Children of about eight and older, and the parents who build with them, want a robot dinosaur that they put together themselves and then play with. The product is a kit for a toy tyrannosaur. It crosses a smooth floor with striding legs and steers left and right. Its arms and mouth move as it goes, its tail wags, its eyes light up and it roars. It obeys an existing 38 kHz infrared handset, which is supplied separately, from ahead and from behind.

The finished toy should show several colours without painting. It is used indoors, gets picked up in mid-stride, and is sometimes held fast while running. It is a middle-priced toy, so cost matters, but it must not feel flimsy.

The maker is a toy firm with moulding, toolmaking and assembly of its own. It buys from the usual suppliers of sheet, wire, turned, cast and cold-formed metal, textiles, electronics, motors and fasteners.

| Subject | Target or limit |
|---|---|
| Volume | 50,000 kits a year |
| Built size | at most 600 long, 220 wide, 320 mm high |
| Mass with cells | at most 900 g |
| Supply | AA cells, 6 V nominal |
| Running | 3 h at 3 W average |
| Speed, smooth floor | at least 0.1 m/s |
| Mouth movement in a stride | at least 25° |
| Squeeze across the body | 50 N, nothing comes apart |
| Push fore or aft on one foot | 40 N, nothing stays bent |
| Safety | EN 71 and IEC 62115, also with the drive blocked |
| Home assembly | one PH1 screwdriver; no glue or solder |

The designer's answer:

### What the floor and the child ask

Rolling on a smooth floor takes little force. The hard cases come from hands: a 50 N squeeze on the body, a 40 N push on a foot, and a drive that is held fast while it runs. The running time sets the charge that the cells must hold. 3 W at 6 V is 0.5 A, so three hours take 1.5 Ah from each of four AA cells in series.

### Striding without balancing

A true walker must bring its weight over the standing foot. With two feet side by side, the innermost wheel tread is about 30 mm from the middle, so the body would have to sway at least that far at every step. That needs another mechanism and ends in falls.

I keep both feet on the ground and put wheels in them. Each foot has a driven front pair with TPE tyres and a free rear pair 69 mm behind. The rear wheels are hard acetal, so the heels can slide in a turn. Run together, the feet glide. Pulsed in turn, one moves ahead of the other and the legs appear to walk.

One motor in the trunk would need a shaft or belt through hip and ankle, and could not steer. A motor in each foot steers, keeps the weight low, and sends only two wires past the joints.

### Level feet and one rocking axle

Each leg is 82 mm from hip to ankle and swings ±15°, so a foot travels 82 × sin 15° = 21 mm each way. A lever behind the leg makes a parallelogram with it and keeps the foot level.

The legs must swing in opposition, or the body runs off its feet. A 4 mm steel axle lies across the body 31 mm above the hips, with its ends in the tops of the legs. It rocks about an upright acetal pivot, and slots in the body sides end the stride.

The 40 N push sizes this axle. The leg's leverage gives 40 × 81/31 = 105 N at the axle's end. That acts 49 mm from the pivot's barrel: 5,100 N mm over a section modulus of 6.3 mm³ is about 810 MPa. Mild steel would stay bent. Boron steel 23MnB4 hardened to 38 HRC yields at roughly 1,000 MPa.

At floor level the same push also tips the foot about its ankle. The lever takes 40 × 60/27 = about 90 N in mid-stride, and about 100 N at one end of the stride, where its arm shrinks to 23.5 mm. But the lever bows about 36 mm off the line between its pins: 100 × 36 = 3,600 N mm over a section modulus near 40 mm³ is about 90 MPa, and ABS yields at about 45. It needs a straighter run or a far stronger section.

### A gear train that may stall

A 130 motor turns at 11,000 rpm. Four stages of 14 to 28 teeth and one of 10 to 18 give 29:1, so the 22 mm wheels turn at 382 rpm, or 0.44 m/s unloaded. At the motor's rated torque the speed falls by a quarter, to about 0.33 m/s, and feet pulsed in turn halve that to 0.165 m/s. Stages of 12 to 30 teeth would give 70:1, and pulsed feet only 0.07 m/s. With 60% efficiency, 1 mN m becomes 0.017 N m at the axle, or 1.6 N of push per foot. Rolling the 750 g toy should take well under 1 N. At the start of a stride, lifting the 5.4 N above the feet over legs that lean 15° takes another 5.4/2 × tan 15° = 0.7 N; up to the current limit below, a foot can push with 2.4 N.

A stalled motor would draw 1 A and turn 6 W into heat beside a child's fingers. A shunt limits each bridge to 0.15 V / 0.39 Ω = 0.38 A, which leaves 0.9 W. The controller also switches a stalled motor off.

The limit caps axle torque at 0.027 N m. A hand that drags the toy can put in more: with all 7.4 N on one foot and a friction of 0.8, the tyres slip at 7.4 × 0.8 × 11 = 65 N mm, or about 10 N on the last gear's teeth. At module 0.7 and 4 mm face that is some 12 MPa; with the module 0.5 and 2.5 mm face of the earlier stages, the smaller gear would see 14 N and near 40 MPa. Only the last stage is therefore coarser. The gears are moulded acetal and run dry; the four between motor and axle turn on 2 mm steel pins.

### Arms and jaw from the same axle

A third motor for the mouth would need its own bridge, leads and room in the head. The axle already rocks about 9° each way, so links take the movement from it. A 20 mm crank turns each arm about ±12°.

For the jaw, a bowed connector turns a large lever by about 11° each way. The lever's end presses the jaw down some 17 mm behind its pivot and 41 mm ahead of the lever's own. The ratio starts at 2.4 and grows, which shuts the jaw by 32° from mid-stride without play. The jaw's weight opens it again. In the other half of the stride the lever rises out of the way, and the jaw drops 12° further, down to a stop in the head. The bow lets the connector give when something is held in the mouth.

The price is that play in every joint comes off the jaw's movement. I estimate 15°, so a jaw that stopped at its mid-stride position would move only 17°. The further 12° make up for it.

### Flat mouldings in layers

Two large body shells would need paint for the colours and slides for the details. I stack flat pieces instead: an orange core, grey armour pegged on it, white trim pegged on that. At 50,000 sets a year, injection-moulded ABS suits nearly all of them. Walls are mostly 1.8 mm, and drafted outlines draw straight.

Pegs of 2.6 to 4 mm have 0.09 mm of interference in six-sided sockets. The flats bite into the peg and spare the boss. Hips, ankles and links turn on split pins that click through sleeves with 0.25 mm of play.

### Hands round the body, a push on the head

The body sides stand 80 mm apart over their faces, on a central plate. Five ribs clip across them. A barb alone would let go when a squeezed side moves inward, so each rib also has a lip behind the side's rim, with 0.15 mm of clearance. The barb overlaps by 0.75 mm. I estimate that 60 N uses 0.5 mm of this.

The central plate runs on into the head as a tongue with a 4 mm web. It is slender sideways.

### A tail without a drive

Two tail hinges lean back 28° and swing ±20°. Gravity centres the tail, and the body's yaw wags it. A 3.6 mm bar drops sideways into stiff hooks under a springy finger, so a pull along the tail bears on the hooks.

### Cells, boards and leads

The box on the back holds four cells, main board, speaker and switch. Its lid has two tongues and one captive M3 screw in a brass insert, so the cells need a tool and the screw can't get lost. The plus contacts stand 0.5 mm behind their guides: a plus pole reaches them, the flat end of a reversed cell doesn't.

The snout holds the front receiver, and a second one sits under a window in the box's cover. The motors' and sensor's plugs differ by pin count, and the eyes' plugs are a larger series that doesn't enter a motor's socket. Clips on the central plate grip the leads.

### Factory work and home work

The factory presses gears and wheels on their axles, closes the gear cases, solders the boards and leads, and glues in the speaker. At home, covers and claws go on the feet, then motors and legs. The axle and jaw lever go on the central plate, then the body sides, and the ribs clip across. Legs, jaw, head and tail follow, and the control box comes last. Two screws hold each motor's cover, but the other foot stands in the way of a screwdriver, so the leg has to come off first.

### Check against the brief

- **Volume:** suited to moulding at 50,000 a year; tools and pieces are not costed, so a middle price isn't shown. That sum is due before tools are ordered.
- **Size:** met, about 530 × 169 × 280 mm with the tail straight, and about 197 mm wide with it swung right over.
- **Mass:** met by estimate, 750 g.
- **Supply:** met, four AA cells.
- **3 h at 3 W:** to be tested; it needs 1.5 Ah at 0.5 A, and 9 Wh / 4.8 V = 1.9 Ah once the cells sag to 1.2 V. If alkaline cells don't give that, the instructions must call for 1.5 V lithium AA cells of about 3 Ah, as four NiMH cells give only 4.8 V nominal.
- **Speed:** met by calculation on fresh cells, not shown on tired ones. On fresh cells the toy makes 0.33 m/s when both feet roll together, and 0.165 m/s when they are pulsed in turn. With tired cells of 1.1 V each, the motor still turns at 11,000 × 4.4/6 − 2,750 = 5,300 rpm at its rated torque, which gives 0.106 m/s with pulsed feet. A loss of 0.17 V in shunt, bridge and fuse would use up that margin, and the shunt alone takes 0.39 × 0.25 = 0.1 V. If the rest takes more than 0.07 V, the gear ratio must come down.
- **Mouth:** met by estimate, 29°. The geometry gives 32 + 12 = 44°, and play takes about 15° of it.
- **50 N squeeze:** to be tested; the estimate leaves a third of the overlap at 60 N.
- **40 N on a foot:** missed by calculation. The axle holds to about 50 N, but the bowed leg lever yields near 20 N and has to be redrawn; the plastic pins and sockets are to be tested.
- **Safety:** to be tested, above all the motor cover's temperature at stall and the claws' points.
- **Home assembly:** met for tools, as the rest is pegs, clips and plugs; whether a child's hand can press every peg home is to be tested.
- **Handset, ahead and behind:** two receivers; range to be tested.

Weak spots remain. A side push at the snout bends the neck visibly and may yield it near 20 N. That misses the brief's demand that the toy must not feel flimsy. The neck needs a wider section, and how this passes the large lever, the jaw and the vertebra has to be worked out. Turns are timed, without encoders, so their angle varies with the floor. The gear cases are not sealed against dust and hair.

The model that follows doesn't have the new neck or a stronger leg lever yet. Next come:

1. Measure stride speed and jaw movement on a sample. Release waits for both.
2. Draw the new neck and push a sample sideways at the snout. Release waits for this too.
3. Redraw the leg lever and push a sample's foot fore and aft with 40 N, also before release.

design.py (build123d, millimetres) builds the pieces and their assembly, and ends with product, the parts list, where each made piece names the folder of its shop programs. Its other words: bodies: what moves as one, the first standing still; joins: how the copies of a body hold; joints: a tree, each at 0 in the pose drawn; stops: copies that meet at the end of a range; loops: pins that close a linkage; couples: gears, screws, belts and cables; followers: pushed along until they touch; rolls: how it runs on the floor; cables: drawn only; order: each copy with the way it comes from, and how far; show: about six seconds of the product at work; along: threaded on before the wire is fixed; yearly: how many are made in a year; spec: the ratings, loads, sizes and flows of such a product; drives: what moves each axis. Part 1 of 4:

FILE: design.py
"""Rex, a build-it-yourself tyrannosaur robot: two wheeled feet, parallelogram legs, and a rocking axle that works the arms and the jaw.

Outlines are drawn in the side view: x forward from the hip, height above the floor. Levels are distances from the mid-plane.
Each flat piece is built for the right side, with its moulding direction along Z and its origin on its own axis; the left one is its mirror image.
"""

import cmath
import functools
import math

from build123d import *


# Moulding
WALL = 1.8
RIB = 1.1
DRAFT, PIVOT_DRAFT, SHUT_OFF = 1.5, 0.55, 3
PLAY = 0.25  # in a plastic pivot, on the diameter
END_PLAY = 0.3
GRIP = 0.09  # of a peg across the flats of its six-sided socket; the steel of each is cut to fit at the tool trial
LAND, SEAT_TAPER = 1.6, 0.012  # the straight length of a seat, and its draft beyond that
PEG = 4
SMALL_PEG = 3
BARB = 0.55  # how far the barb of a split pin stands out
S = "smooth"  # marks a point that an outline curves through; a number in its place is a corner's radius

# Tapping screws 2.6, PH1
SCREW_D, SHORT_SCREW, LONG_SCREW = 2.6, 8, 10
PILOT, SCREW_HOLE, HEAD_ROOM, SCREW_BOSS = 2, 2.9, 5.4, 6

# Axes
HIP = (0, 141)
ANKLE = (10, 60)
LEVER_FOOT = (-15.5, 47.5)
LEVER_HIP = (LEVER_FOOT[0] + HIP[0] - ANKLE[0], LEVER_FOOT[1] + HIP[1] - ANKLE[1])
AXLE = (HIP[0], 172)
SHOULDER = (81, 190)
CRANK = 20
CRANK_PIN = (SHOULDER[0], SHOULDER[1] - CRANK)
LEVER_PIVOT = (77, 182)
LEVER_PIN = (LEVER_PIVOT[0], 169)
JAW_PIVOT = (135, 219)
TAIL_ROOT, TAIL_ROOT_LENGTH = (-108, 103.5), 44
TAIL_MIDDLE, TAIL_MIDDLE_LENGTH = (-178.5, 68.5), 27
TAIL_LEAN = 28
WHEEL_D = 22
FRONT_AXLE, REAR_AXLE = (49, WHEEL_D / 2), (-20, WHEEL_D / 2)
MOTOR = (9, 41.5)
STRIDE, TAIL_SWING, JAW_SHUT, JAW_GAPE = 15, 20, 32, 12  # the jaw shuts and opens from where it lies at mid-stride
HIP_D, ANKLE_D, LEVER_D, LINK_D, SHOULDER_D, JAW_D = 12, 10, 6, 5, 9, 6

# Levels: inner and outer face
CENTRE_W = 3.5
SIDE_W = (33, 40)
ARMOUR_W = (SIDE_W[1], 43.5)
TRIM_W = (ARMOUR_W[1], 47.5)
REAR_STEP, RISER_LEAN = 14, 5  # armour and trim step in toward the tail
ARM_W = (48, 52)
LEG_W = (50, 58.5)
THIGH_W = (LEG_W[1], 63)
LEG_LEVER_W = (42, 47)
HEAD_W = 28.5
JAW_W = 24.2
FOOT_SPLIT = LEG_W[0] - END_PLAY
CASE_W = (38.5, 61.5)
FENDER_W = (21.5, 77.5)
COVER_T, TOE_T, CLAW_T = 4, 2.5, 3
TAIL_W = 2.6

# Body centre
CENTRE = [(-116.2, 126.3), (-93.4, 83.5), (-90, 81.5, 2), (-79.5, 83.5, S), (-63.5, 93, S), (-45, 99, S), (-22, 102, S), (12, 101.5, S), (47.5, 101, 3), (56, 118.5, 12), (78.5, 140, 20), (92, 148, 6), (96, 156, 6),
          (100.5, 173, S), (105.5, 187, 6), (113, 191.5, 2), (112, 200, S), (109.5, 210.5, 7), (138, 223, 40), (164, 228.5, 5), (164, 241, 5), (132, 262, 6), (119, 253, S), (110, 237.5, 8), (90, 231.5, S), (70, 229, S),
          (52, 225.9, 10), (-51.5, 179.8, 3), (-58, 166, S), (-76, 152, S), (-100, 137, S)]
CENTRE_RIBS = [[(78.5, 205), (97, 162)], [(81, 184), (86.6, 186.2)], [(83.5, 193.5), (109, 208)], [(40, 146), (55, 119)], [(52, 141), (77, 140)], [(-30, 168), (-44, 100)], [(-26, 152), (48, 152)], [(-38, 134), (-104, 108)], [(20, 210), (20, 102)]]
BODY_POSTS = [(56, 203), (54, 142), (-30, 168)]
NECK_POSTS = [(118, 236), (130, 253), (157, 235)]
NECK, NECK_WEB = [(42, 275, 8), (42, 190, 8), (85, 190, 8), (120, 210, 8), (180, 210, 8), (180, 275, 8)], 4  # here the web is thicker, against a push on the snout
MOTOR_CLIPS, EYE_CLIP, SENSOR_CLIP = [((64, 212), 90), ((36, 162), 60), ((-2, 116), 60)], ((134, 241), 30), ((143, 230.5), 0)  # place and direction of the leads
LEAD_D, CLIP_FLOOR = 1.1, 2.7
POST_D, POST_PEG = 7.4, 5.5
AXLE_D, AXLE_HALF, AXLE_CHAMFER, AXLE_EYE, AXLE_SOCKET = 4, 55.5, 0.4, 4.8, 5.2
AXLE_SINK = 1.3  # the axle sinks this far at most as the legs swing
TRUNNION_D, TRUNNION_HALF, BARREL_D, BARREL_HALF = 4, 9, 8, 4
CAP_PEGS = [(AXLE[0] - 11, AXLE[1]), (AXLE[0] + 11, AXLE[1])]
RIB_SEATS = [((78.5, 219), 90), ((87, 160.5), -58), ((42, 111.5), -80), ((12, 112.5), -90), ((-20, 113.5), -100)]
RIB_WIDTH, RIB_RISE, RIB_T, RIB_TAB, RIB_CATCH, RIB_BARB, RIB_SEAT_W = 7, 8.5, 3, 12, 7.5, 0.8, 37.5
RIB_FORK, RIB_FLANGE = 3.5, 1.4  # how far a rib reaches down over the rim of the body centre
RIB_LIP, RIB_LIP_T, RIB_LIP_LEAD, RIB_LIP_W = 2.5, 2.2, (0.8, 1.2), SIDE_W[0] - 0.15  # a lip behind each body side's rim keeps a squeezed side under the barb
VERTEBRA, VERTEBRA_LEAN, VERTEBRA_T, VERTEBRA_SLOT = (98, 223), 15, 5, 8.5
VERTEBRA_HALF = [(4, 17, 3), (12, 15.5, S), (18, 6, S), (17.5, -8, S), (13.5, -17, 2), (9.5, -17), (9, 0, 2)]
JAW_LEVER = [(70, 183, S), (71, 176, S), (71, 167.5, S), (77, 162.8, S), (83, 167.5, S), (85, 178, 8), (100, 193, S), (108, 204.5, 10), (112.5, 210.2, 1.5), (118.2, 210.2, 3), (124.5, 214.2, 1.5), (123, 217.6, 2), (108.5, 215.5, 6), (95, 200, S), (80, 190.5, S), (74, 188.5, S)]
JAW_LEVER_W = (-7.3, -CENTRE_W - END_PLAY)
CONNECTOR_W, CONNECTOR_WIDTH, CONNECTOR_BOW = (-18.5, -15.5), 4, 12.5
CRANK_W = (29.7, SIDE_W[0] - END_PLAY)
LINK_W = (26.4, CRANK_W[0] - END_PLAY)
LINK_SLEEVE, BARB_RECESS = 7.2, 2.5
HEX_AF, HEX_LENGTH = 7, 6

# Split pins: place, diameter, level of the plate's far face, level of the barbs, and their direction, which lies across the pin's worst load
HIP_SNAP = (HIP, HIP_D, SIDE_W[1] - WALL, LEG_W[1] + END_PLAY, 0)
ANKLE_SNAP = (ANKLE, ANKLE_D, LEG_W[1], CASE_W[0] - END_PLAY, 0)
LEVER_SNAP = (LEVER_FOOT, LEVER_D, LEG_LEVER_W[0], CASE_W[1] + END_PLAY, 90)
PIVOT_SNAP = (LEVER_PIVOT, LEVER_D, JAW_LEVER_W[0], CENTRE_W + END_PLAY, 90)
CONNECTOR_SNAP = (LEVER_PIN, LEVER_D, JAW_LEVER_W[1], CONNECTOR_W[0] + BARB_RECESS - END_PLAY, 90)
CRANK_SNAP = (CRANK_PIN, LINK_D, CRANK_W[1], LINK_W[1] - LINK_SLEEVE - END_PLAY, 90)

# Body side, armour and trim
SIDE = [(73, 219), (83.5, 219), (91, 212, S), (97.5, 200, S), (100.5, 186, S), (98.5, 174, S), (92, 163.6), (82, 157.4), (72.5, 144.5, S), (56, 129, S), (47, 112.4, 1.5), (37, 110.6), (24, 112.5), (0, 112.5, 20), (-14, 112.4),
        (-26, 114.6), (-35, 120, S), (-42, 132, S), (-45.5, 152, S), (-41, 178, S), (-28, 197, S), (-10, 213, S), (20, 232, S), (50, 238, S), (64, 233, S), (72, 224, 3)]
SIDE_RIBS = [[(-44, 152), (-10, 143)], [(10, 141), (54, 142)], [(20, 113), (24, 232)], [(-30, 168), (-14, 207)], [(24, 200), (56, 203), (70, 196)], [(0, 113.5), (0, 135)], [(0, 147), (0, 167)]]
SLOT_FRONT = 15
ARMOUR = [(13.5, 194.5), (18.5, 195.5), (26.5, 206, S), (33, 211.5), (41.5, 195.5), (33.5, 190.5, S), (29.5, 184.5), (26, 177), (24.5, 168), (33.5, 159.5, S), (41.5, 145.5, S), (47, 132, 2), (55, 130.5), (58.5, 126, 2), (64, 127, 2),
          (69.5, 136, S), (77, 144), (89, 162, 5), (97, 167, S), (101.5, 173, S), (97.5, 178, S), (87.5, 181.5, 3), (77, 181.5, 4), (71, 188, 4), (66, 211, 1.5), (72.5, 211.5, 1.5), (74.5, 217), (71, 227), (60, 243, 3), (44, 244, S),
          (22, 236, S), (2, 219.5, S), (-25, 205, S), (-45, 185, S), (-50.5, 170), (-53, 166), (-53, 151), (-40, 152, 3), (-30, 172, S), (-16, 184.5, S), (0, 194, 6)]
ARMOUR_PEGS = [(60, 160), (54, 228), (10, 212), (-33.5, 181)]
ARMOUR_PANEL = [(15.5, 229), (30.5, 236), (35.5, 234), (40, 215.5), (28, 211.5), (19, 219.5, S)]
ARMOUR_SEAM = [(44, 170), (51, 162), (62, 152.5), (74.5, 144)]
ARMOUR_RIVETS = [(24.5, 208), (43, 219), (34.5, 187), (52.5, 163.5), (73, 147.5), (60.5, 130), (96, 172.5), (68.5, 215), (49, 135)]
REAR_ARMOUR = [(-54, 168), (-64, 169, 3), (-87, 141, 4), (-93.5, 131.5), (-77, 97.5), (-44, 103), (-43, 108, 3), (-50, 120, S), (-55, 136, S), (-54, 150)]
ARMOUR_RISER = (-52, 150, 168)
TRIM = [(-6.5, 238), (-14.5, 234, S), (-25, 226.5, S), (-34.5, 217, S), (-43.5, 203.5, S), (-55.5, 185.5), (-56, 178.3), (-58.5, 178), (-58.5, 170), (-51, 170), (-42, 158.5), (-24, 174.5), (2.5, 190.5), (6, 189), (17.5, 181.8, S),
        (29, 177.5, S), (41.5, 175.5), (47, 166), (63.5, 172.5), (62.5, 180), (72.5, 202), (64, 220), (68.5, 226.5), (75.5, 217), (82.5, 223), (66, 251, 1.5), (49, 252.5, S), (37, 251, S), (30.5, 248), (31, 244), (20.5, 240, S),
        (9, 232.5, S), (-1.5, 222.5), (-3.5, 237)]
TRIM_WINDOW = [(3.5, 217), (12, 226, S), (23.5, 234, S), (34, 237.5), (36.5, 234.5), (47.5, 238.2, S), (58.5, 240.3, 3), (65, 231), (55.5, 221), (47.5, 221.5), (40.5, 211), (41.5, 208), (46.5, 204.5), (45.5, 198.5), (41.5, 186.5),
               (36.5, 186), (36, 183), (25, 186, S), (10, 192.8), (15, 196), (9, 204, S)]
TRIM_PANELS = [[(-7, 236.5), (-24.3, 225.8, S), (-42.6, 203, S), (-54.6, 183.5), (-41.8, 160), (-24.5, 175.4), (2, 191.3), (13.5, 196.3), (7.5, 204.5, S), (2, 217), (-2.8, 222)],
               [(48, 220.3), (41.8, 210.5), (47.7, 205), (46.6, 198), (42, 184), (42.6, 176), (47.4, 167.3), (62.4, 173.2), (61.5, 180), (71.4, 202), (63, 219.3)],
               [(31.6, 247.4), (37, 235.7), (47.3, 239.2, S), (59, 241.5, 3), (75.7, 218.4), (81.2, 223.2), (65.4, 250, 1.5), (49, 251.5, S)]]
TRIM_LINES = [[(-10, 220), (-26.5, 193), (-35, 185)], [(-36, 208), (-27.5, 194.5)]]
TRIM_RIVETS = [(-3, 213), (2, 205), (7, 197), (-9.5, 230), (-7.5, 222), (50, 215.5), (60.5, 215), (46, 180), (48.5, 173), (76.5, 224)]
TRIM_PEGS = [(-22, 196), (54, 184), (57, 211), (42, 240.6)]
REAR_TRIM = [(-59, 178), (-91.5, 141.5, 2), (-90, 134.5), (-69, 96), (-32, 99.3), (-33, 107), (-42, 109.5, 4), (-51.5, 116, S), (-61, 127, S), (-67.5, 152, 3), (-63, 168.5), (-59, 170)]
REAR_PANEL = [(-86, 139), (-67, 102.5), (-48, 104.5), (-57, 113, S), (-66, 127, S), (-71, 153)]
REAR_DISC, REAR_DISC_D = (-79.5, 120), 13
REAR_PEGS = [(-78, 138), (-66, 110)]
TRIM_RISER = (-57, 169.5, 178.5)

# Head: each row is a point of the seam and the point of the flat cheek that it runs to
SKULL = [((226, 198), (222.8, 198)), ((226.6, 221), (223.5, 220)), ((224, 238), (221, 235)), ((214, 251.5), (213, 245)), ((203, 255.3), (203, 248)), ((191, 256.2), (191, 249.4)), ((182, 257), (180, 250.4)),
         ((174.5, 264.6), (172, 255.8)), ((167.8, 266.4), (164.3, 257.4)), ((162.2, 271.8), (158.6, 262.4)), ((155.6, 272.8), (151.8, 262.4)), ((149, 276.5), (146, 265.6)), ((141, 275.4), (139.6, 264.2)), ((132, 274.2), (133, 263.4)),
         ((119, 266), (122.5, 256)), ((110, 253), (113.5, 247)), ((104, 239), (107, 237.5)), ((98, 225), (101, 223.5))]
SKULL_BLEND = 2.2
TEETH = [(176, 216.6), (185, 214), (194.5, 212.5), (204, 211), (213.2, 209.7)]
TOOTH_WIDTH, TOOTH_HEIGHT, TOOTH_T = 6.6, 7.4, 3.5
CHEEK = [(96, 252), (108, 239, 2), (108.5, 232, S), (111.5, 227, 2), (114, 220, S), (117, 213, S), (122, 205, S), (129.5, 201, S), (138.5, 200, S), (147.5, 202, S), (152.5, 207, S), (154.5, 214, S), (157.5, 220.5, S),
         (163.5, 222.5, S), (169.5, 220.3, S), *(p for x, z in TEETH for p in ((x - TOOTH_WIDTH / 2, z + 0.6, 0.7), (x - 0.4, z - TOOTH_HEIGHT, 0.7), (x + TOOTH_WIDTH / 2, z - 0.3, 0.7))), (232, 208.4), (232, 285), (96, 285)]
EYE, EYE_SIZE, EYE_TURN, EYE_SCREWS, EYE_FLARE, PUPIL_D = (152, 251), (19.5, 10), -21, 15.5, 1.6, 4.6
EYE_SUPPORT_W = 19.5
NOSTRIL, NOSTRIL_SIZE, NOSTRIL_TURN, NOSTRIL_DEPTH = (209, 237.5), (13.5, 7.8), -35, 1.6
JAW_STOP_D = 5.5
JAW_STOP = (119.5, JAW_PIVOT[1] + (JAW_PIVOT[0] - 119.5) * math.tan(math.radians(JAW_GAPE)) + JAW_STOP_D / 2 / math.cos(math.radians(JAW_GAPE)))
MASK = [(135, 273.5), (163.5, 265.3), (180.5, 250.5), (178, 246.6), (162.5, 251.6), (158, 256.6), (154, 259.2), (141.5, 260.2), (131, 253), (138.5, 245.8), (158.5, 242.8), (162.5, 242.8), (165.5, 245.8), (181.5, 242.8),
        (186, 233), (181.3, 225.6), (157, 229.2), (152.5, 227.2), (136.5, 229.7), (131.5, 234.2), (113.2, 237.2), (112.7, 241.2), (120.7, 254.2), (126.3, 261.3), (137, 268.5)]
MASK_W = (HEAD_W, 33.5)
MASK_PEGS = [(124.5, 244), (172, 236), (146, 235.5)]
MASK_RIVETS = [(175, 250.8), (162.5, 239.8), (131.5, 247.5), (117, 240.3), (181.5, 233), (141, 231.8), (145, 231.3)]
MASK_STRUTS = [[(124.5, 236.5), (131, 225)], [(143.5, 229.7), (140, 224.5)]]
MASK_VENTS = [[(141.5, 241.2), (150.5, 239.6)], [(140.3, 239), (150.6, 237.3)], [(139.3, 236.8), (150.8, 235)], [(138.3, 234.6), (151, 232.7)]]
MASK_DISC_D = 19
JAW_FLOOR = [(114, JAW_PIVOT[1], 20), (116.5, 207.5, S), (124.5, 195.5, S), (136, 187.3, S), (153.5, 181.5, S), (167.5, 176.5, S), (180.5, 170, S), (190.5, 164.5, S), (196.5, 165, 2)]
JAW_EDGE = [(195.7, 172.6), (196.8, 180.2, 0.7), (191.3, 176.6), (189, 178.4), (190.8, 186.7, 0.7), (183.7, 182.6), (181.6, 184.8), (182.3, 192.2, 0.7), (176, 188.3), (173.3, 189.6), (173.2, 197.3, 0.7),
            (168, 192.5), (159, 197.5, S), (154, 203, S), (151, 212, S), (144, 223.5, S), (136, 227.5, S), (129, 224, S), (124.5, JAW_PIVOT[1])]
JAW_PULL = 56  # the direction in which the jaw leaves its mould
JAW_BLEND = 1
JAW_NOTCH, NECK_NOTCH = 210.1, 207  # floors under the large lever and under the neck
SENSOR, SENSOR_NOSE, SENSOR_SIZE, SENSOR_PITCH = (213, 231.6), 226.4, (24, 8), 7.5
SENSOR_BOX, SENSOR_DROP, SENSOR_DEPTH, SENSOR_WALL = (25, 16), 2.7, (-3, 8.6), 1.6  # the box hangs below its nose
SENSOR_BOARD, SENSOR_BOARD_T, SENSOR_FACE, SENSOR_WIRES, SENSOR_LEADS = (21.4, 12.4), 1.2, 7.2, -6.8, 2
RECEIVER_ROOM, SENSOR_TUBE, SENSOR_MOUTH = (8.2, 5.6, 5.2), 4.4, 5.6

# Arm
ARM = [(71.5, 190, S), (70.5, 179, S), (72.7, 169.5, S), (74, 160, S), (77, 150.5, S), (86, 145.5, S), (99, 147.5, S), (109, 151.5, S), (114, 152, 1.5), (115, 146.5, S), (119, 146.5, S), (120.5, 154.5, S), (116.5, 161.5, S),
       (109, 164.5, S), (103, 163, S), (97, 160.5, S), (91.5, 163.5, S), (90, 172.5, S), (90.5, 182, S), (90, 194, S), (81, 199.5, S)]
ELBOW, WRIST = (84, 153.5), (109, 158.5)
PAULDRON = [(71, 201.7), (86.5, 203.3), (95, 197.5), (95.5, 189.3), (65.3, 184.3), (64.3, 192.5)]
ARM_PLATE = [(68, 186), (91.7, 190), (92.3, 183.5), (88, 177.5, S), (85.5, 176.5), (86, 173.3), (89.7, 175.2), (89.7, 170.3), (86.2, 169.3), (86.5, 165.3), (90.2, 167.2), (90.2, 162.8), (86.7, 161.3), (87, 155), (81, 155), (80.3, 159.5),
             (77.3, 161), (76.8, 165.2), (79.7, 164), (79.2, 167.5), (75.3, 168.5), (74.8, 173.2), (77.8, 172.3), (77.3, 175.7), (72, 178, S), (68.3, 181.5)]
ARM_VENTS = [[(72.5, 196.6), (85.5, 198.4)], [(72, 194), (86.8, 196)], [(71.5, 191.4), (88, 193.6)]]
ARM_SEAM = [(70.2, 179.2), (90.4, 181.9)]
ARM_RIVETS = [(67, 190.5), (67.3, 187.5), (91.3, 195), (91.8, 192), (72.5, 184), (75.5, 184.4), (72.6, 181.7), (84.5, 185.7), (87.5, 186.2), (87.6, 183.8)]
HAND = [(108, 157), (113, 153.6), (111.8, 151.5), (114.7, 147.5, S), (116.5, 139.5, 0.5), (119.3, 149, S), (117.8, 155.6, 0.5), (121.3, 152.5, S), (126.6, 144, 0.5), (125.7, 152.5, S), (121.3, 159.6), (119, 158.4), (112, 161)]
HAND_RIDGE = [(110, 157.3), (114.6, 153.9), (113.5, 151.6), (115.8, 148, S), (116.8, 143.6, 0.3), (118.1, 149, S), (116.4, 157.2, 0.6), (122, 153.6, S), (125.3, 148.3, 0.3), (124.5, 152.4, S), (120.9, 158.1), (119, 157.2), (112, 159.6)]

# Leg
LEG = [(-21.5, 175.5, 3), (-14, 180, S), (-3.5, 181.5, S), (8, 178.7, S), (21.5, 170.5, S), (32.5, 158, S), (41.5, 142, S), (47, 123.5, S), (50, 106.5, S), (50, 101, 2), (52.3, 95, S), (50.3, 87, S), (45, 82.5, 2), (39.5, 68, S),
       (31.5, 56, S), (27, 50.5, 1.5), (10, 49.8, S), (0, 53, S), (-3.5, 62, S), (-1.5, 75.5, S), (5.3, 87, S), (7, 93, S), (4.3, 98, 4), (-4, 100, S), (-17, 109.5, S), (-27.5, 120.5, S), (-34, 131, S), (-36.5, 143, S), (-34, 157.5, S),
       (-28.5, 168, S)]
KNEE, KNEE_D, ANKLE_DISC_D = (30, 94.5), 22, 19.5
LEG_SOCKETS = [KNEE, (18, 72), (20, 124), (-22, 142)]
LEG_RIBS = [[(20, 124), KNEE, (18, 72), (13, 65)], [(18, 72), (31, 57)], [(18, 72), (2, 80)], [(20, 124), (45, 126)], [(20, 124), (6, 136)], [(-22, 142), (-7, 141)], [(0, 148), (0, 169)]]
LEG_NICKS = [(-21.5, 176.5), (-17, 179.5), (-12, 181.3)]
THIGH = [(-48, 155.3), (-30, 155.5, 4), (-23.5, 163, S), (-14, 171, S), (0, 174.3, S), (16, 169.5, S), (26.5, 154, S), (31.2, 140.5, S), (32, 125.5, S), (29.5, 111.5, 2), (14, 109.8, S), (0, 113.5, S), (-13.5, 120.5, S),
         (-27, 129, 8), (-33, 130.5, 8), (-49, 131.3), (-55.3, 137), (-54.8, 149)]
THIGH_PANEL = [(11, 152), (25.5, 147.5), (28, 134, S), (26.5, 119.5), (13.5, 114.5), (-4.5, 119.5), (-9.5, 126.5), (2.5, 126.3, S), (12, 132.5, S), (14.7, 142, S)]
THIGH_ARC = [(-10.5, 160), (-19, 151), (-21, 141), (-16, 131.5)]
THIGH_STITCHES, STITCH_COUNT = [(-27.8, 143), (-24.8, 143)], 11  # the middle of each row
THIGH_RIVETS = [(-13.5, 128), (-15.5, 125), (-11, 123.5), (20.5, 113.5), (25.5, 114.7)]
THIGH_VENT, THIGH_VENT_SIZE = (-44.5, 142.8), (16, 13)
SHIN = [(12, 111.5), (22, 98), (22, 87), (19.5, 84), (16.5, 89.5, 0.4), (11.7, 80), (15.5, 75.5), (13, 71.5), (9.5, 76.5, 0.4), (5.3, 68), (16, 58), (21, 56.7), (27, 57.7), (29.8, 65.8, 0.4), (22.3, 64.3), (25, 69.7), (33, 70.7),
        (35.8, 78.8, 0.4), (28.3, 77.3), (32, 86), (30.5, 102), (28.5, 113)]
SHIN_SPINE, SHIN_EDGES = [(26.5, 84), (17, 67.5)], [[(14.2, 110), (22.6, 99.5)], [(27.6, 111), (29.2, 103)]]
LEG_TRIM_TURN, LEG_TRIM_R, LEG_TRIM_SPAN, LEG_TRIM_PEG = 78, (25.5, 35.3), 57, (27.8, 30)
LEG_LEVER = [LEVER_FOOT, (-16.5, 57), (-12, 68), (0, 79), (13, 87), (16, 96), (6, 106.5), (-10, 116.5), LEVER_HIP]
LEG_LEVER_WIDTH, EYE_D = 7.4, 12.4

# Foot
CASE = [(-41, 6.5, 2), (-20, 6, 30), (2, 7.8, 30), (16, 10, 30), (31, 9.3, 12), (41, 4, S), (49, 1.8, S), (55.7, 4.3, S), (58.4, 11, S), (56.3, 18.5, S), (51, 24.6, S), (44, 27.8, 1.5), (36, 45, 1.5), (20, 46, 20), (9, 48, 20),
        (-5, 48, 2), (-16, 36.5, 10), (-30, 29.5, S), (-38.3, 20.5, S)]
FENDER = [(63.2, 7.6), (63.1, 12.5, S), (59.8, 20.1, S), (52, 24.9, S), (42, 26.8, S), (26, 27.5, S), (8, 27, S), (-13, 28, S), (-27, 25.6, S), (-35.6, 18.7, S), (-38.8, 10.6)]
FENDER_STEP, FENDER_STEP_W = [(-23, 25.9), (-13, 29, S), (8, 28.2, S), (26, 28.7, S), (38, 28.2), (38, 26.4), (26, 26.8, S), (8, 26.3, S), (-13, 27.2, S)], 7
APRON = [(-38, 12), (-30, 7.6, 2), (-10, 7.6, 2), (-7, 10.5, 3), (15.5, 11, 30), (40.5, 13.3), (41.3, 7.2), (66, 7.6), (69, 10.5), (57.5, 15.2, S), (43, 16.2, S), (18.5, 14.2, S), (-3.5, 14.7, S), (-21.5, 14.2, S)]
CASE_RIDGES = [(39.9, 35), (41.4, 31.8)]
TOE = [(38, 30), (53.5, 31.3, S), (66, 26.8, S), (72.7, 16.5, S), (73.5, 7, 2), (68, 5.3, S), (58, 7.5, 3), (46, 12)]
SKIRT = [(-14, 34), (-15, 41), (-13, 53.6), (-5, 52, 4), (2, 48.2, S), (9, 48.3, S), (15.5, 50, 2), (22, 48.2, 3), (31, 48.5, 2), (34, 42)]
FOOT_PANEL = [(-6, 41.5), (30, 44), (38.3, 34.5), (36.5, 32.5), (-13.5, 30), (-14, 32)]
FOOT_SCREWS = [(34.5, 44.5), (-12, 32.8)]
FOOT_PEGS = [(-32, 14), (12, 17)]
COVER = [(-43.5, 10.5, 1.5), (-36.5, 10.3, S), (-21.5, 13, S), (-3.5, 13.5, S), (18.5, 13, S), (43, 15, S), (57.5, 14, S), (70, 8.3, 1.5), (73.3, 10.3, 1.5), (69, 20, S), (57.5, 29, S), (42, 32, S), (26.5, 29.3, S), (6.5, 27.7, S),
         (-13.5, 29, S), (-28, 26.5, S), (-39.5, 19, S)]
INNER_COVER = [(-43.5, 8, 1.5), (-36.5, 7.5, S), (-21.5, 7, S), (0, 8.5, S), (25, 9, S), (46, 6.5, S), (57, 5.3, S), (67.5, 2, 2), (72.3, 3, 2), (72, 15, S), (65.5, 26.7, S), (53, 31.6, S), (36, 30.7, S), (15, 29.5, S), (-13.5, 29, S),
               (-28, 26.5, S), (-39.5, 19, S)]
COVER_PEGS = [(-7.5, 22.6), (36.5, 22.4)]
LARGE_CLAW = [(8, 26.7), (10, 21), (10, 15), (31.5, 16.8), (32, 18), (48, 18.3, S), (62.5, 15.8, S), (73, 10), (75.8, 11.2), (71, 21.5, S), (59.5, 30, S), (44.5, 33, S), (29, 30.2), (28, 28.7)]
LARGE_CLAW_PEGS = [(20, 22), (46, 24.5), (57, 22)]
SMALL_CLAW = [(44.7, 31.5), (45.6, 28), (52, 25.3, S), (63, 20.3, S), (75.6, 15.3), (77, 17.7), (67, 28, S), (53.5, 32.7, S)]
SMALL_CLAW_PEGS, CLAW_PEG = [(54.5, 28.2), (64.5, 23.2)], 2.6

# Drive
MOTOR_D, MOTOR_FLATS, MOTOR_LENGTH, MOTOR_SHAFT = 20, 15, 25, 2  # 130 motor
MOTOR_COLLAR, MOTOR_SCREWS, MOTOR_EAR, MOTOR_LEADS = 3.5, 15.8, 8.5, 22.5
MODULE, PINION_TEETH, WHEEL_TEETH, SHIFT, BACKLASH = 0.5, 14, 28, 0.2, 0.12
FINAL_MODULE, FINAL_TEETH, AXLE_TEETH, FINAL_SHIFT, FINAL_FACE = 0.7, 10, 18, 0.3, 4  # the last stage bears a hand that drags the toy
GEAR_FACE, GEAR_STEP, GEAR_W, GEAR_PIN, GEAR_PIN_LENGTH = 2.5, 3, 41, 2, 20
GEAR_WAYS = (-47, -46, -41)
STAGES = [(PINION_TEETH, WHEEL_TEETH)] * 4 + [(FINAL_TEETH, AXLE_TEETH)]
RATIO = math.prod(wheel / pinion for pinion, wheel in STAGES)
MOTOR_RPM, MOTOR_RATED, MOTOR_STALL, GEAR_YIELD = 11000, 0.001, 0.004, 0.6
STALL_AMPS, TRIP_VOLTS, SHUNT_OHMS = 1, 0.15, 0.39
LIMIT_AMPS = TRIP_VOLTS / SHUNT_OHMS
WHEEL_AXLE_D, AXLE_END_D, AXLE_COLLAR = 3, 2.5, (4.4, 1)
WHEEL_WIDTH, HUB_LENGTH, RIM_D, BEAD = 8, 10, 17, (0.8, 1.8)  # the bead on the rim keeps the tyre on
TREAD_MIDDLE = 0.7 + WHEEL_WIDTH / 2
KNURL = 0.04  # a hub's hole is this much under its shaft; the knurls stand a further 0.1 proud but are drawn plain
TYRE_STRETCH = 0.5  # on the diameter

# Tail
TAIL_CENTRE = [(-122.5, 122.2, 1), (-128, 123, S), (-136, 116.5, S), (-146.5, 106, S), (-158, 99, S), (-174.5, 90, S), (-182.4, 83.3, 1.5), (-167.5, 55.2, 1.5), (-152, 57.5, S), (-129.5, 67, S), (-111.5, 72, S), (-99.4, 76.7, 2)]
TAIL_TIP = [(-189.3, 78.2, 1), (-195, 78, S), (-219.5, 68, S), (-250.5, 56.5, S), (-275.5, 48.5, S), (-294, 40.5, S), (-304.6, 29.5, 1), (-302.8, 27.6, 1), (-287, 33, S), (-257.5, 35, S), (-220, 40.5, S), (-174.4, 50.2, 1.5)]
BAR_D, HOOK_T, HOOK_TIP, HOOK_SHARE = 3.6, 1.8, 0.5, 0.3  # the hooks reach past the middle of the bar; each takes this share of its length
FINGER_T, FINGER_ROOT, FINGER_TIP, HINGE_END, HINGE_EDGE = 1.6, 14, -3, 3, 3.4
SEAT_R = (BAR_D + 0.2) / 2
HINGE_W = SEAT_R + HOOK_T
TAIL_SCALES = [(-125.3, 115.3), (-139, 108), (-140.7, 102), (-138.3, 98.2), (-142, 96.5), (-144.3, 99.7), (-154, 96), (-157.2, 90.5), (-155.3, 86.2), (-160.3, 84.5), (-162.8, 89.3), (-173, 86), (-173.8, 81), (-166.4, 67.1), (-163.5, 61.8),
               (-154.2, 65.5), (-156.7, 70), (-151, 72.7), (-149, 69.5), (-142, 68.8), (-133.3, 74), (-136, 77.5), (-131.5, 79.7), (-127.5, 79), (-120.5, 75.8), (-107.3, 83), (-114.5, 86.5), (-127, 106.5)]
TAIL_SCALES_RIDGE, TAIL_SCALES_W = [(-113, 113.5), (-197, 68.5), (-191.5, 59), (-100, 91)], 9
TAIL_SCALES_GROOVES = [[(-134, 100), (-125.5, 85.5)], [(-130.5, 101), (-122.3, 87)], [(-127, 102), (-119, 88.5)], [(-153.5, 88), (-145.5, 74.5)], [(-151, 89.7), (-143, 76)], [(-170, 80), (-164, 69.5)], [(-167, 81.3), (-161, 71)]]
TAIL_SCALES_WAISTS, WAIST_DEPTH = [[(-138, 99.5), (-143, 97.3), (-136.3, 76.3), (-130.8, 78.8)], [(-155, 87.5), (-161, 85.5), (-156.7, 68.8), (-150.3, 71.8)]], 0.7
TAIL_SCALES_SEATS = [((-137.7, 86.7), 9), ((-156.5, 78.3), 6)]
TAIL_CENTRE_PEGS = [(-126, 93), (-160, 77)]
TIP_SPINE, TIP_SCALES_W = ((-188.5, 64.7), (-284, 40.3)), 7.2
TIP_SCALES = [(0, 11, 9.8), (17, 11, 8.8), (32, 10.5, 7.8), (48.5, 9, 6.6), (61, 8, 6), (71.5, 7.5, 5.4), (81, 7, 5), (90.5, 7, 4.4)]  # start along the spine, length, half height
TIP_PEGS = (6, 36, 65, 85)  # along the spine

# Control box, in its own frame: X up the back, Y across, Z out of it
BOX_AT, BOX_SLOPE = (47.1, 223.7), 24
BOX_LENGTH, BOX_HALF, BOX_HEIGHT, BOX_WALL = 101, 31, 18.4, 1.6
PARTITION, LEAD_NOTCH, COVER_END = -32.4, -16, -40.2
BOX_COLUMNS = [-35.6, -103.2]
LID_SCREW, LID_LUG_D, LID_HOLE = (-104, 11), 9, 2.6  # the screw's thread is wound through the lid's hole once, and then can't drop out
LID_SCREW_D, LID_SCREW_LENGTH, LID_SCREW_THREAD, LID_SCREW_WAIST, INSERT_D, INSERT_LENGTH = 3, 10, 4, 2.2, 4, 4
LID_TONGUE_Y, LID_TONGUE = 25.3, (3, 5.6)
CELL_D, CELL_LENGTH, CELL_PITCH = 14.3, 50.3, 14.6  # AA, IEC LR6
CELLS_X = [-47.9 - k * CELL_PITCH for k in range(4)]
RAIL, LEAD_CHANNEL = 1.3, -21  # the cells lie on rails, and the plus lead between two of them
CELL_Z = BOX_WALL + RAIL + CELL_D / 2
CONTACT_Y, CONTACT_T, CONTACT_WIDTH, CONTACT_HEIGHT, CONTACT_EYE, EYE_HOLE = 29, 0.4, 11.4, CELL_D, 5.5, 1.2
EMBOSS_D, EMBOSS_H, GUIDE_HEIGHT, GUIDE_SLOT = 6, 1.2, 10, 1
POLE_Y = CONTACT_Y - CONTACT_T - EMBOSS_H
GUIDE_Y = POLE_Y - 0.5  # IEC 60086-2: the plus pole of an LR6 cell stands 1 proud at least
GUIDE_X = (BOX_WALL - 0.4 - BOX_LENGTH, CELLS_X[0] + CELL_PITCH / 2)  # ends of the ledges that guide the contact plates
SPRING_D, SPRING_WIRE, SPRING_FREE = 4.8, 0.5, 7.5
SPRING_FITTED = 2 * POLE_Y - CELL_LENGTH
BOARD_X, BOARD_HALF, BOARD_Z, BOARD_T = (-30.8, -2.2), 27.6, 9.5, 1.6
BOARD_SCREWS, COVER_FLOOR = [(-26, -23), (-26, 23)], 1.2
SOCKETS = {"right motor": (-20, 2, "PH"), "right eye": (-11.5, 2, "XH"), "sensor": (0, 5, "PH"), "left eye": (11.5, 2, "XH"), "left motor": (21, 3, "PH")}  # place across, pins and series
SERIES = {"PH": (2, 1.95, 7.6, 4.8, -1), "XH": (2.5, 2.45, 7, 6.1, 0)}  # JST: pitch, width beyond the end pins, depth, height, and where the mouth lies; an eye's plug is too large for a motor's socket
REAR_RECEIVER, RECEIVER_WINDOW = (-27.1, -3), 10
WIRE_PADS = {**{name: (BOARD_X[0] + 2.2, y) for name, y in (("minus", -17), ("plus", -14), ("switch in", -10), ("switch out", 9))}, "speaker minus": (-20, -25), "speaker plus": (-16.7, -25)}
SPEAKER_X, SPEAKER_D, SPEAKER_HEIGHT = -16.6, 27, 5
SPEAKER_TIE = 10  # over this width the speaker's ring is joined to the front wall and the partition
SWITCH_AT, SWITCH_SIZE, SWITCH_KNOB, SWITCH_TRAVEL = (-35.7, 14), (6.7, 12.7, 6.4), (3, 3.9, 5), 2.2  # SS-12D10
SWITCH_TOP, SWITCH_PITCH = BOX_HEIGHT - 0.2, 4.7


def polar(at, length, angle):
    return at[0] + length * math.cos(math.radians(angle)), at[1] + length * math.sin(math.radians(angle))


def heading(a, b):
    return math.degrees(math.atan2(b[1] - a[1], b[0] - a[0]))


def laid(outline, at, turn=0):
    """An outline drawn about the origin, turned and set at a place."""
    return [(*polar(polar(at, p[0], turn), p[1], turn + 90), *p[2:]) for p in outline]


def oblong(at, length, width, turn=0, radius=0.5):
    return laid([(a * length / 2, b * width / 2, radius) for a, b in ((-1, -1), (1, -1), (1, 1), (-1, 1))], at, turn)


def hexagon(at, flats, turn=0):
    return [(*polar(at, flats / math.sqrt(3), turn + 60 * k), 0.3) for k in range(6)]


def oval(at, size, turn=0):
    return laid([(size[0] / 2 * math.cos(k * math.pi / 6), size[1] / 2 * math.sin(k * math.pi / 6), S) for k in range(12)], at, turn)


def around(items):
    return zip(items[-1:] + items[:-1], items, items[1:] + items[:1])


def mitre(a, b, c):
    """The way that corner b moves when both its edges move 1 to the left."""
    n, m = 1j * (b - a) / abs(b - a), 1j * (c - b) / abs(c - b)
    return (n + m) / (1 + (n / m).real)


def band(line, width, smooth=True):
    """The outline of a strip along a line, with round ends."""
    p = [complex(*q) for q in line]
    first, last = (p[1] - p[0]) / abs(p[1] - p[0]), (p[-1] - p[-2]) / abs(p[-1] - p[-2])
    ways = [1j * first, *(mitre(*three) for three in zip(p, p[1:], p[2:])), 1j * last]
    p[0], p[-1] = p[0] - first * width * 0.45, p[-1] + last * width * 0.45
    radii = [width * 0.45, *[200 if smooth else width] * (len(p) - 2), width * 0.45]
    left, right = ([((q + way * n * width / 2).real, (q + way * n * width / 2).imag, r) for q, n, r in zip(p, ways, radii)] for way in (1, -1))
    return right + left[::-1]


def corners(outline):
    """The outline's corners, anticlockwise, each with the radius that its edges have room for; inside corners count negative."""
    if sum(a[0] * b[1] - a[1] * b[0] for a, b, _ in around(outline)) < 0:
        outline = outline[::-1]
    points, wanted = [complex(*p[:2]) for p in outline], [p[2] if len(p) > 2 else 0.8 for p in outline]
    bend = lambda a, b, c: cmath.phase((c - b) / (b - a))
    reach = lambda a, b, c: min(abs(b - a), abs(c - b)) / 2
    points = [b - (r == S) * mitre(a, b, c) * reach(a, b, c) * math.tan(bend(a, b, c) / 4) for (a, b, c), r in zip(around(points), wanted)]
    return [(three[1], math.copysign(min(500 if r == S else r, reach(*three) / math.tan(abs(bend(*three)) / 2)), bend(*three))) for three, r in zip(around(points), wanted) if abs(bend(*three)) > 0.002]


def shrunk(outline, by):
    """The outline of what lies a wall's thickness further in; edges that vanish on the way are dropped."""
    rows = corners(outline)
    while True:
        moved = [b[0] + by * mitre(a[0], b[0], c[0]) for a, b, c in around(rows)]
        left = [((moved[k] - moved[k - 1]) / (rows[k][0] - rows[k - 1][0])).real * abs(rows[k][0] - rows[k - 1][0]) for k in range(len(rows))]
        k = left.index(min(left))
        if left[k] > 1:
            return [(p.real, p.imag, max(math.copysign(1, r) * (r - by), 0.6)) for p, (_, r) in zip(moved, rows)]
        rows[k] = ((rows[k][0] + rows[k - 1][0]) / 2, max(rows[k][1], rows[k - 1][1], key=abs))
        del rows[k - 1]


def contour(outline, level, inset=0):
    """The outline as lines and arcs at a level."""
    rows, arcs, edges = corners(outline), [], []
    spot = lambda p: (p.real, p.imag, level)
    for (a, _), (b, r), (c, _) in around(rows):
        u, v, sign = (b - a) / abs(b - a), (c - b) / abs(c - b), math.copysign(1, r)
        radius, half, b = max(sign * (r - inset), 0.1), abs(cmath.phase(v / u)) / 2, b + inset * mitre(a, b, c)
        arcs.append((b - u * radius * math.tan(half), b + (v - u) / abs(v - u) * radius * (1 / math.cos(half) - 1), b + v * radius * math.tan(half)))
    for _, arc, following in around(arcs):
        edges.append(Edge.make_three_point_arc(*map(spot, arc)))
        if abs(following[0] - arc[2]) > 1e-6:
            edges.append(Edge.make_line(spot(arc[2]), spot(following[0])))
    return Wire(edges, sequenced=True)


def tapers(foot, top, mid, edge, draft):
    """Levels and insets of a drafted feature that is widest at mid, or else at its foot, and has its top edge broken."""
    mid, slope = foot if mid is None else mid, math.tan(math.radians(draft))
    shoulder = top - math.copysign(edge, top - foot)
    levels = [foot, *[mid] * ((mid - foot) * (shoulder - mid) > 1e-6), shoulder]
    return [(z, abs(z - mid) * slope) for z in levels] + [(top, abs(shoulder - mid) * slope + 0.8 * edge)] * bool(edge)


def pad(outline, foot, top, mid=None, edge=0, draft=DRAFT, inset=0):
    """An outline extruded with draft."""
    return Solid.make_loft([contour(outline, z, inset + d) for z, d in tapers(foot, top, mid, edge, draft)], ruled=True)


def turned(at, profile):
    """A profile of radii and levels, revolved about a place."""
    face = Face(Wire.make_polygon([(at[0] + r, at[1], z) for r, z in profile]))
    return Solid.revolve(face, 360, Axis((*at, 0), (0, 0, 1)))


def boss(at, d, foot, top, mid=None, edge=0, draft=DRAFT):
    return turned(at, [(0, foot), *((d / 2 - inset, z) for z, inset in tapers(foot, top, mid, edge, draft)), (0, top)])


def pin(at, d, foot, top, edge=0):
    return boss(at, d, foot, top, edge=edge, draft=0)


def seat_profile(r, mouth, end):
    """Radii and levels of a peg or its hole: straight over the land, drafted beyond."""
    beyond = abs(end - mouth) - LAND
    return [(r, mouth), (r, end)] if beyond < 1 else [(r, mouth), (r, mouth + math.copysign(LAND, end - mouth)), (r - beyond * SEAT_TAPER, end)]


def peg(at, root, mouth, tip, d=PEG, cored=True):
    """It rises from its root, and is pressed into its socket from the mouth on; the larger size is cored from the tip."""
    way = math.copysign(1, tip - root)
    *shank, (r, _) = seat_profile((d + GRIP) / 2, mouth, tip)
    inside = [(d / 2 - 1.1, tip), (d / 2 - 1.17, tip - way * 5), (0, tip - way * 5)] if cored and d >= PEG else [(0, tip)]
    return turned(at, [(0, root), ((d + GRIP) / 2 + abs(mouth - root) * SEAT_TAPER, root), *shank, (r + 0.4 * SEAT_TAPER * (len(shank) > 1), tip - way * 0.4), (r - 0.3, tip), *inside])


def socket(at, mouth, floor, d=PEG):
    """The six-sided hole for a peg: its flats bite into the peg as a knurl would, and spare the boss."""
    return Solid.make_loft([contour(hexagon(at, 2 * r), z) for r, z in seat_profile(d / 2, mouth, floor)], ruled=True)


def pilot(at, mouth, floor):
    """The hole for a tapping screw."""
    return turned(at, [(0, mouth), *seat_profile(PILOT / 2, mouth, floor), (0, floor)])


def pin_seat(at, d, mouth, floor):
    """The hole for a steel pin: drafted from its mouth down to the land at its floor."""
    land = floor + math.copysign(LAND, mouth - floor)
    return turned(at, [(0, mouth), (d / 2 + abs(land - mouth) * SEAT_TAPER, mouth), (d / 2, land), (d / 2, floor), (0, floor)])


def block(x, y, z):
    return Solid.make_box(abs(x[1] - x[0]), abs(y[1] - y[0]), abs(z[1] - z[0]), Plane((min(x), min(y), min(z))))


def set_at(shape, at, turn=0):
    return shape.moved(Location((*at, 0), turn))


def rivets(places, level, d=1.7):
    return [boss(p, d, level - 0.3, level + 0.5, edge=0.3) for p in places]


def ribs(lines, foot, top, mid=None, width=RIB + 0.2):
    return [pad(band(line, width, smooth=False), foot, top, mid, draft=0.7) for line in lines]


def journal(at, d, foot, neck, beyond=0, edge=0):
    """A pivot pin, or its bore: d across at its neck, and drafted all the way from its foot."""
    return boss(at, d + 2 * abs(neck - foot) * math.tan(math.radians(PIVOT_DRAFT)), foot, neck + math.copysign(beyond, neck - foot), edge=edge, draft=PIVOT_DRAFT)


def bore(at, d, foot, neck, turn=0):
    return journal(at, d + PLAY, foot, neck, beyond=1)


def split_pin(at, d, foot, neck, turn=0, nose=2.2):
    """A solid pin with two barbs beyond its neck."""
    way = math.copysign(1, neck - foot)
    barbs = turned((0, 0), [(0, neck), (d / 2 + BARB, neck), (d / 2 + BARB, neck + way * 0.4), (d / 2 - 0.4, neck + way * nose), (0, neck + way * nose)])
    barbs &= block((-d, d), (-d / 6, d / 6), (neck - 5, neck + 5))
    return set_at(journal((0, 0), d, foot, neck, nose, edge=0.3).fuse(barbs), at, turn)


def barb_windows(at, d, back, neck, turn=0):
    """The two windows through which the mould reaches under a split pin's barbs."""
    window = pad(oblong((0, 0), d + 2 * BARB + 1.1, d / 3 + 0.4, radius=0.3), back, neck, mid=neck, draft=-SHUT_OFF)
    return [set_at(s, at, turn) for s in window.cut(boss((0, 0), d, neck, back, draft=PIVOT_DRAFT + 0.1)).solids()]


def split_pin_cuts(at, d, back, neck, turn=0, nose=2.2, spring=9):
    """Bore, slit and windows of a split pin; its two arms are spring long."""
    way = math.copysign(1, neck - back)
    tip = neck + way * (nose + 0.1)
    slit = pad(oblong(at, 1.2 + d / 10, d + 0.6, turn, 0.2), tip, neck - way * spring, draft=0.7)
    return [boss(at, d - 2.4, tip, back - way * 0.1, draft=0.6), slit, *barb_windows(at, d, back, neck, turn)]


def own(at, turn=0):
    """The workplane that puts a piece's origin at a place of the side view."""
    return Plane(Location((*at, 0), turn).inverse())


def other_hand(part):
    return mirror(part, Plane.XY)


# Tail hinges: the bar of the piece behind lifts a springy finger, passes over two stiff hooks and drops into them
def hinge_rows(length):
    """From where to where along the hinge the two hooks stand, and the finger between them."""
    end = length / 2 - HINGE_END - 0.15
    start = end * (1 - 2 * HOOK_SHARE)
    return [(-end, -start), (start, end)], (0.6 - start, start - 0.6)


def hinge_frame(at, length):
    """The edge that stops the swing, and the wall round the finger."""
    reach, half, rim = FINGER_ROOT + WALL, hinge_rows(length)[1][1] + 0.6 + WALL, HINGE_EDGE + WALL + 0.2
    side = [(HINGE_EDGE, length / 2), (rim, length / 2), (rim, half), (reach, half)]
    return pad(laid([(x, way * y, 0.4) for way in (1, -1) for x, y in side[::way]], at, TAIL_LEAN), -HINGE_W, HINGE_W, mid=0, draft=0.7)


def finger_window(at, length):
    return set_at(pad(oblong((FINGER_ROOT / 2, 0), FINGER_ROOT, 2 * hinge_rows(length)[1][1] + 1.1, radius=0.2), -5, 5, mid=0, draft=-0.7), at, TAIL_LEAN)


def along_hinge(section, start, end):
    """A section of places along the tail and levels, drawn out along a hinge."""
    return Solid.extrude(Face(contour(section, 0)), (0, 0, start - end)).moved(Plane.XZ.offset(-start).location)


def hooks_and_finger(at, length):
    rows, (a, b) = hinge_rows(length)
    top = SEAT_R + FINGER_T
    hook = [(HINGE_EDGE + 1, -HINGE_W, 0.2), (HINGE_EDGE + 1, 1.2, 0.2), (SEAT_R + 0.02, 1.2, 0.5), (SEAT_R, -SEAT_R, SEAT_R - 0.05), (-SEAT_R, -SEAT_R, SEAT_R - 0.05), (-SEAT_R - 0.02, HOOK_TIP, 0.2),
            (-HINGE_W, HOOK_TIP, 0.5), (-HINGE_W, -HINGE_W, HINGE_W)]
    finger = [(FINGER_ROOT + 0.5, SEAT_R, 0.2), (-0.8, SEAT_R, 2), (FINGER_TIP, top - 0.6, 0.2), (FINGER_TIP, top, 0.2), (FINGER_ROOT + 0.5, top, 0.2)]
    drafted = lambda section, start, end: along_hinge(section, start, end) & pad(oblong((0, (start + end) / 2), 40, end - start - 0.02), -5, 5, mid=0, draft=1)
    return [set_at(solid, at, TAIL_LEAN) for solid in (*(drafted(hook, *row) for row in rows), drafted(finger, a, b))]

def hinge_bar(at, length):
    """The bar and its two end blocks, whose slanted faces lie flat on the frame's edge at full swing."""
    flat = [polar(polar((0, 0), HINGE_EDGE + 0.02, TAIL_SWING), out, TAIL_SWING + 90) for out in (0.8, HINGE_W + 0.1)]
    half = [(*flat[0], 1), (*flat[1], 0.3), (0, flat[1][1], 1), (-4.5, TAIL_W, 1), (-6.5, TAIL_W, 0.2)]
    section = half + [(x, -z, r) for x, z, r in half[::-1]]
    ends = [along_hinge(section, y - HINGE_END / 2, y + HINGE_END / 2) & pad(oblong((-1, y), 10.6, HINGE_END - 0.02, radius=0.2), -5, 5, mid=0, draft=1) for y in ((length - HINGE_END) / 2, (HINGE_END - length) / 2)]
    return [set_at(solid, at, TAIL_LEAN) for solid in (Solid.make_cylinder(BAR_D / 2, length - 2, Plane((0, 1 - length / 2, 0), z_dir=(0, 1, 0))), *ends)]


def web_pockets(outline, half, lands=()):
    """Both sides of a plate are sunk to a web within a rim; lands are left standing."""
    pockets = [pad(shrunk(outline, WALL), way * (half + 0.1), way * WALL / 2) for way in (1, -1)]
    return [pocket.cut(*lands) for pocket in pockets] if lands else pockets


def clip_level(k):
    """Where the kth lead lies in a clip."""
    return CLIP_FLOOR + (k + 0.55) * LEAD_D


def lead_clip(at, turn, way, leads=2):
    """A fork on the web whose slit pinches the leads."""
    top = way * (clip_level(leads) + 0.4)
    return pad(oblong(at, 2.6, 4.6, turn, 0.8), 0, top, draft=0.7).cut(pad(oblong(at, 4, LEAD_D - 0.06, turn, 0.1), way * CLIP_FLOOR, top + way, draft=-0.6))


def post_level(at):
    """Where a post of a body side or head half bears on the web."""
    return NECK_WEB / 2 if at in (BODY_POSTS[0], *NECK_POSTS) else WALL / 2


def box_peg(x):
    at = polar(polar(BOX_AT, x, BOX_SLOPE), -1, BOX_SLOPE + 90)
    return peg((0, 0), 0, 1, 6.5, cored=False).moved(Plane((*at, 0), z_dir=(*polar((0, 0), 1, BOX_SLOPE + 90), 0)).location)


def make_body_centre():
    seat = TRUNNION_D + 0.2
    middle = (AXLE[0], AXLE[1] - AXLE_SINK / 2)
    seat_wall = laid([(a * x, b * y, 1) for a, b in ((1, 1), (-1, -1)) for x, y in ((4, -11.8), (4, -6.8), (6.9, -6.8), (6.9, 6.8), (4, 6.8), (4, 11.8))], middle)
    # notches for the ribs and the vertebra: floor, direction and width; the rim runs on under each
    notches = [*((polar(at, RIB_RISE, turn), turn, RIB_WIDTH + 0.2) for at, turn in RIB_SEATS), (polar(VERTEBRA, VERTEBRA_SLOT, 90 + VERTEBRA_LEAN), 90 + VERTEBRA_LEAN, VERTEBRA_T)]
    saddles = [pad(oblong(polar(at, 3 - WALL, turn), 6, width + 2 * WALL, turn, 1.5), -4, 4, mid=0) for at, turn, width in notches]
    with BuildPart(own(HIP)) as part:
        add(pad(CENTRE, -CENTRE_W, CENTRE_W, mid=0))
        add(web_pockets(CENTRE, CENTRE_W, [pad(NECK, -NECK_WEB / 2, NECK_WEB / 2, mid=0, draft=70), *saddles]), mode=Mode.SUBTRACT)
        add(ribs(CENTRE_RIBS, -2.6, 2.6, mid=0))
        add([boss(p, POST_D + 2.4, way * 2.7, way * post_level(p)) for p in BODY_POSTS for way in (1, -1)], mode=Mode.SUBTRACT)
        add([peg(p, 0, way * post_level(p), way * (post_level(p) + POST_PEG)) for p in BODY_POSTS + NECK_POSTS for way in (1, -1)])
        add([lead_clip(*clip, way) for clip in (*MOTOR_CLIPS, EYE_CLIP) for way in (1, -1)] + [lead_clip(*SENSOR_CLIP, 1, leads=5)])
        # bearing of the large lever
        add(boss(LEVER_PIVOT, LEVER_D + 2 * WALL + 0.6, -CENTRE_W, CENTRE_W, mid=0))
        # seat of the axle's trunnions, open to the left
        add([pad(seat_wall, -seat / 2, seat / 2 + 1.6, mid=0), *(boss(p, SMALL_PEG + 2 * WALL, -seat / 2, seat / 2 + 0.6, mid=0) for p in CAP_PEGS)])
        add([pad(oblong(middle, seat, 2 * TRUNNION_HALF + AXLE_SINK + 0.2, radius=0.2), seat / 2, -4, draft=-0.6, inset=0.02), pad(oblong(middle, BARREL_D + 2, 2 * BARREL_HALF + AXLE_SINK + 0.6), 5, -4, draft=-1),
             bore(*PIVOT_SNAP), *(socket(p, -seat / 2, 5, SMALL_PEG) for p in CAP_PEGS)], mode=Mode.SUBTRACT)
        add([pad(oblong(polar(at, 6, turn), 12, width, turn, 0.2), -4, 4, mid=0, draft=-1) for at, turn, width in notches], mode=Mode.SUBTRACT)
        # pegs for the control box
        add([box_peg(x) for x in BOX_COLUMNS])
        add(hinge_frame(TAIL_ROOT, TAIL_ROOT_LENGTH))
        add(finger_window(TAIL_ROOT, TAIL_ROOT_LENGTH), mode=Mode.SUBTRACT)
        add(hooks_and_finger(TAIL_ROOT, TAIL_ROOT_LENGTH))
    return part.part


def make_body_axle():
    """Hardened steel rod, left plain in the middle, where it is bent most."""
    with BuildPart() as part:
        Cylinder(AXLE_D / 2, 2 * AXLE_HALF)
        chamfer(part.edges().filter_by(GeomType.CIRCLE), AXLE_CHAMFER)
    return part.part


def make_axle_pivot():
    with BuildPart() as part:
        with BuildSketch():
            Polygon((0, -TRUNNION_HALF), *((r, way * h) for way in (-1, 1) for r, h in ((TRUNNION_D / 2 - 0.3, TRUNNION_HALF), (TRUNNION_D / 2, TRUNNION_HALF - 0.3), (TRUNNION_D / 2, BARREL_HALF), (BARREL_D / 2, BARREL_HALF - 1))[::-way]),
                    (0, TRUNNION_HALF), align=None)
        revolve(axis=Axis.Y)
        Hole((AXLE_D - GRIP) / 2)
    return part.part


def make_axle_cap():
    face, middle = -(TRUNNION_D + 0.2) / 2, (AXLE[0], AXLE[1] - AXLE_SINK / 2)
    with BuildPart(own(AXLE)) as part:
        add(pad(laid([(-15, -3, 3), (-4, -12, 3), (4, -12, 3), (15, -3, 3), (15, 4, 3), (4, 12, 3), (-4, 12, 3), (-15, 4, 3)], middle), face, face - WALL, edge=0.4))
        add(pad(oblong(middle, BARREL_D + 2.6, 2 * BARREL_HALF + AXLE_SINK + 0.6), face - 2, face + 0.1), mode=Mode.SUBTRACT)
        add([peg(p, face - 0.5, face, face + 4.5, SMALL_PEG) for p in CAP_PEGS])
    return part.part


def make_large_lever():
    out, back = JAW_LEVER_W
    with BuildPart(own(LEVER_PIVOT)) as part:
        add(pad(JAW_LEVER, back, out, edge=0.4))
        add([split_pin(*PIVOT_SNAP), split_pin(*CONNECTOR_SNAP)])
        add(split_pin_cuts(*PIVOT_SNAP, spring=7.4), mode=Mode.SUBTRACT)
        add(split_pin_cuts(*CONNECTOR_SNAP, spring=8), mode=Mode.SUBTRACT)
    return part.part


def link(line, width, d, thickness, sleeve, root, neck):
    """A bar from the axle to a sleeve on a split pin."""
    with BuildPart() as part:
        add([pad(band(line, width), 0, thickness), boss(line[0], AXLE_EYE + 5, 0, thickness), boss(line[-1], d + 4.6, 0, sleeve, draft=0.7)])
        add([pin(line[0], AXLE_EYE, -1, 5), bore(line[-1], d, root, neck)], mode=Mode.SUBTRACT)
    return part.part


def make_small_connector():
    """Its bow is a spring of about 6 N/mm: it gives if something is held in the jaw."""
    root, length = JAW_LEVER_W[0] - CONNECTOR_W[0], math.dist(AXLE, LEVER_PIN)
    bow = [(length * k / 8, -CONNECTOR_BOW * k * (8 - k) / 16) for k in range(9)]
    bar = link(bow, CONNECTOR_WIDTH, LEVER_D, CONNECTOR_W[1] - CONNECTOR_W[0], root - END_PLAY, root, BARB_RECESS - END_PLAY)
    with BuildPart() as part:
        add(bar)
        add(boss(bow[-1], LEVER_D + 2, -0.1, BARB_RECESS), mode=Mode.SUBTRACT)
    return part.part


def make_arm_link():
    length, thickness = math.dist(AXLE, CRANK_PIN), LINK_W[1] - LINK_W[0]
    bar = link([(0, 0), (length, 0)], 6, LINK_D, thickness, LINK_SLEEVE, -END_PLAY, LINK_SLEEVE + END_PLAY)
    with BuildPart() as part:
        add(bar)
        add(pad(band([(7.5, 0), (length - 7.5, 0)], 2.6), thickness + 0.1, 1.6), mode=Mode.SUBTRACT)
    return part.part


def make_arm_crank():
    inner, outer = CRANK_W
    with BuildPart(own(SHOULDER)) as part:
        add([pad(band([SHOULDER, CRANK_PIN], 7), outer, inner), boss(CRANK_PIN, 11, outer, inner), boss(SHOULDER, HEX_AF + 5, outer, outer - HEX_LENGTH), split_pin(*CRANK_SNAP)])
        add([pad(hexagon(SHOULDER, HEX_AF), outer, outer - HEX_LENGTH - 1, draft=0.7), *split_pin_cuts(*CRANK_SNAP, spring=7.5)], mode=Mode.SUBTRACT)
    return part.part
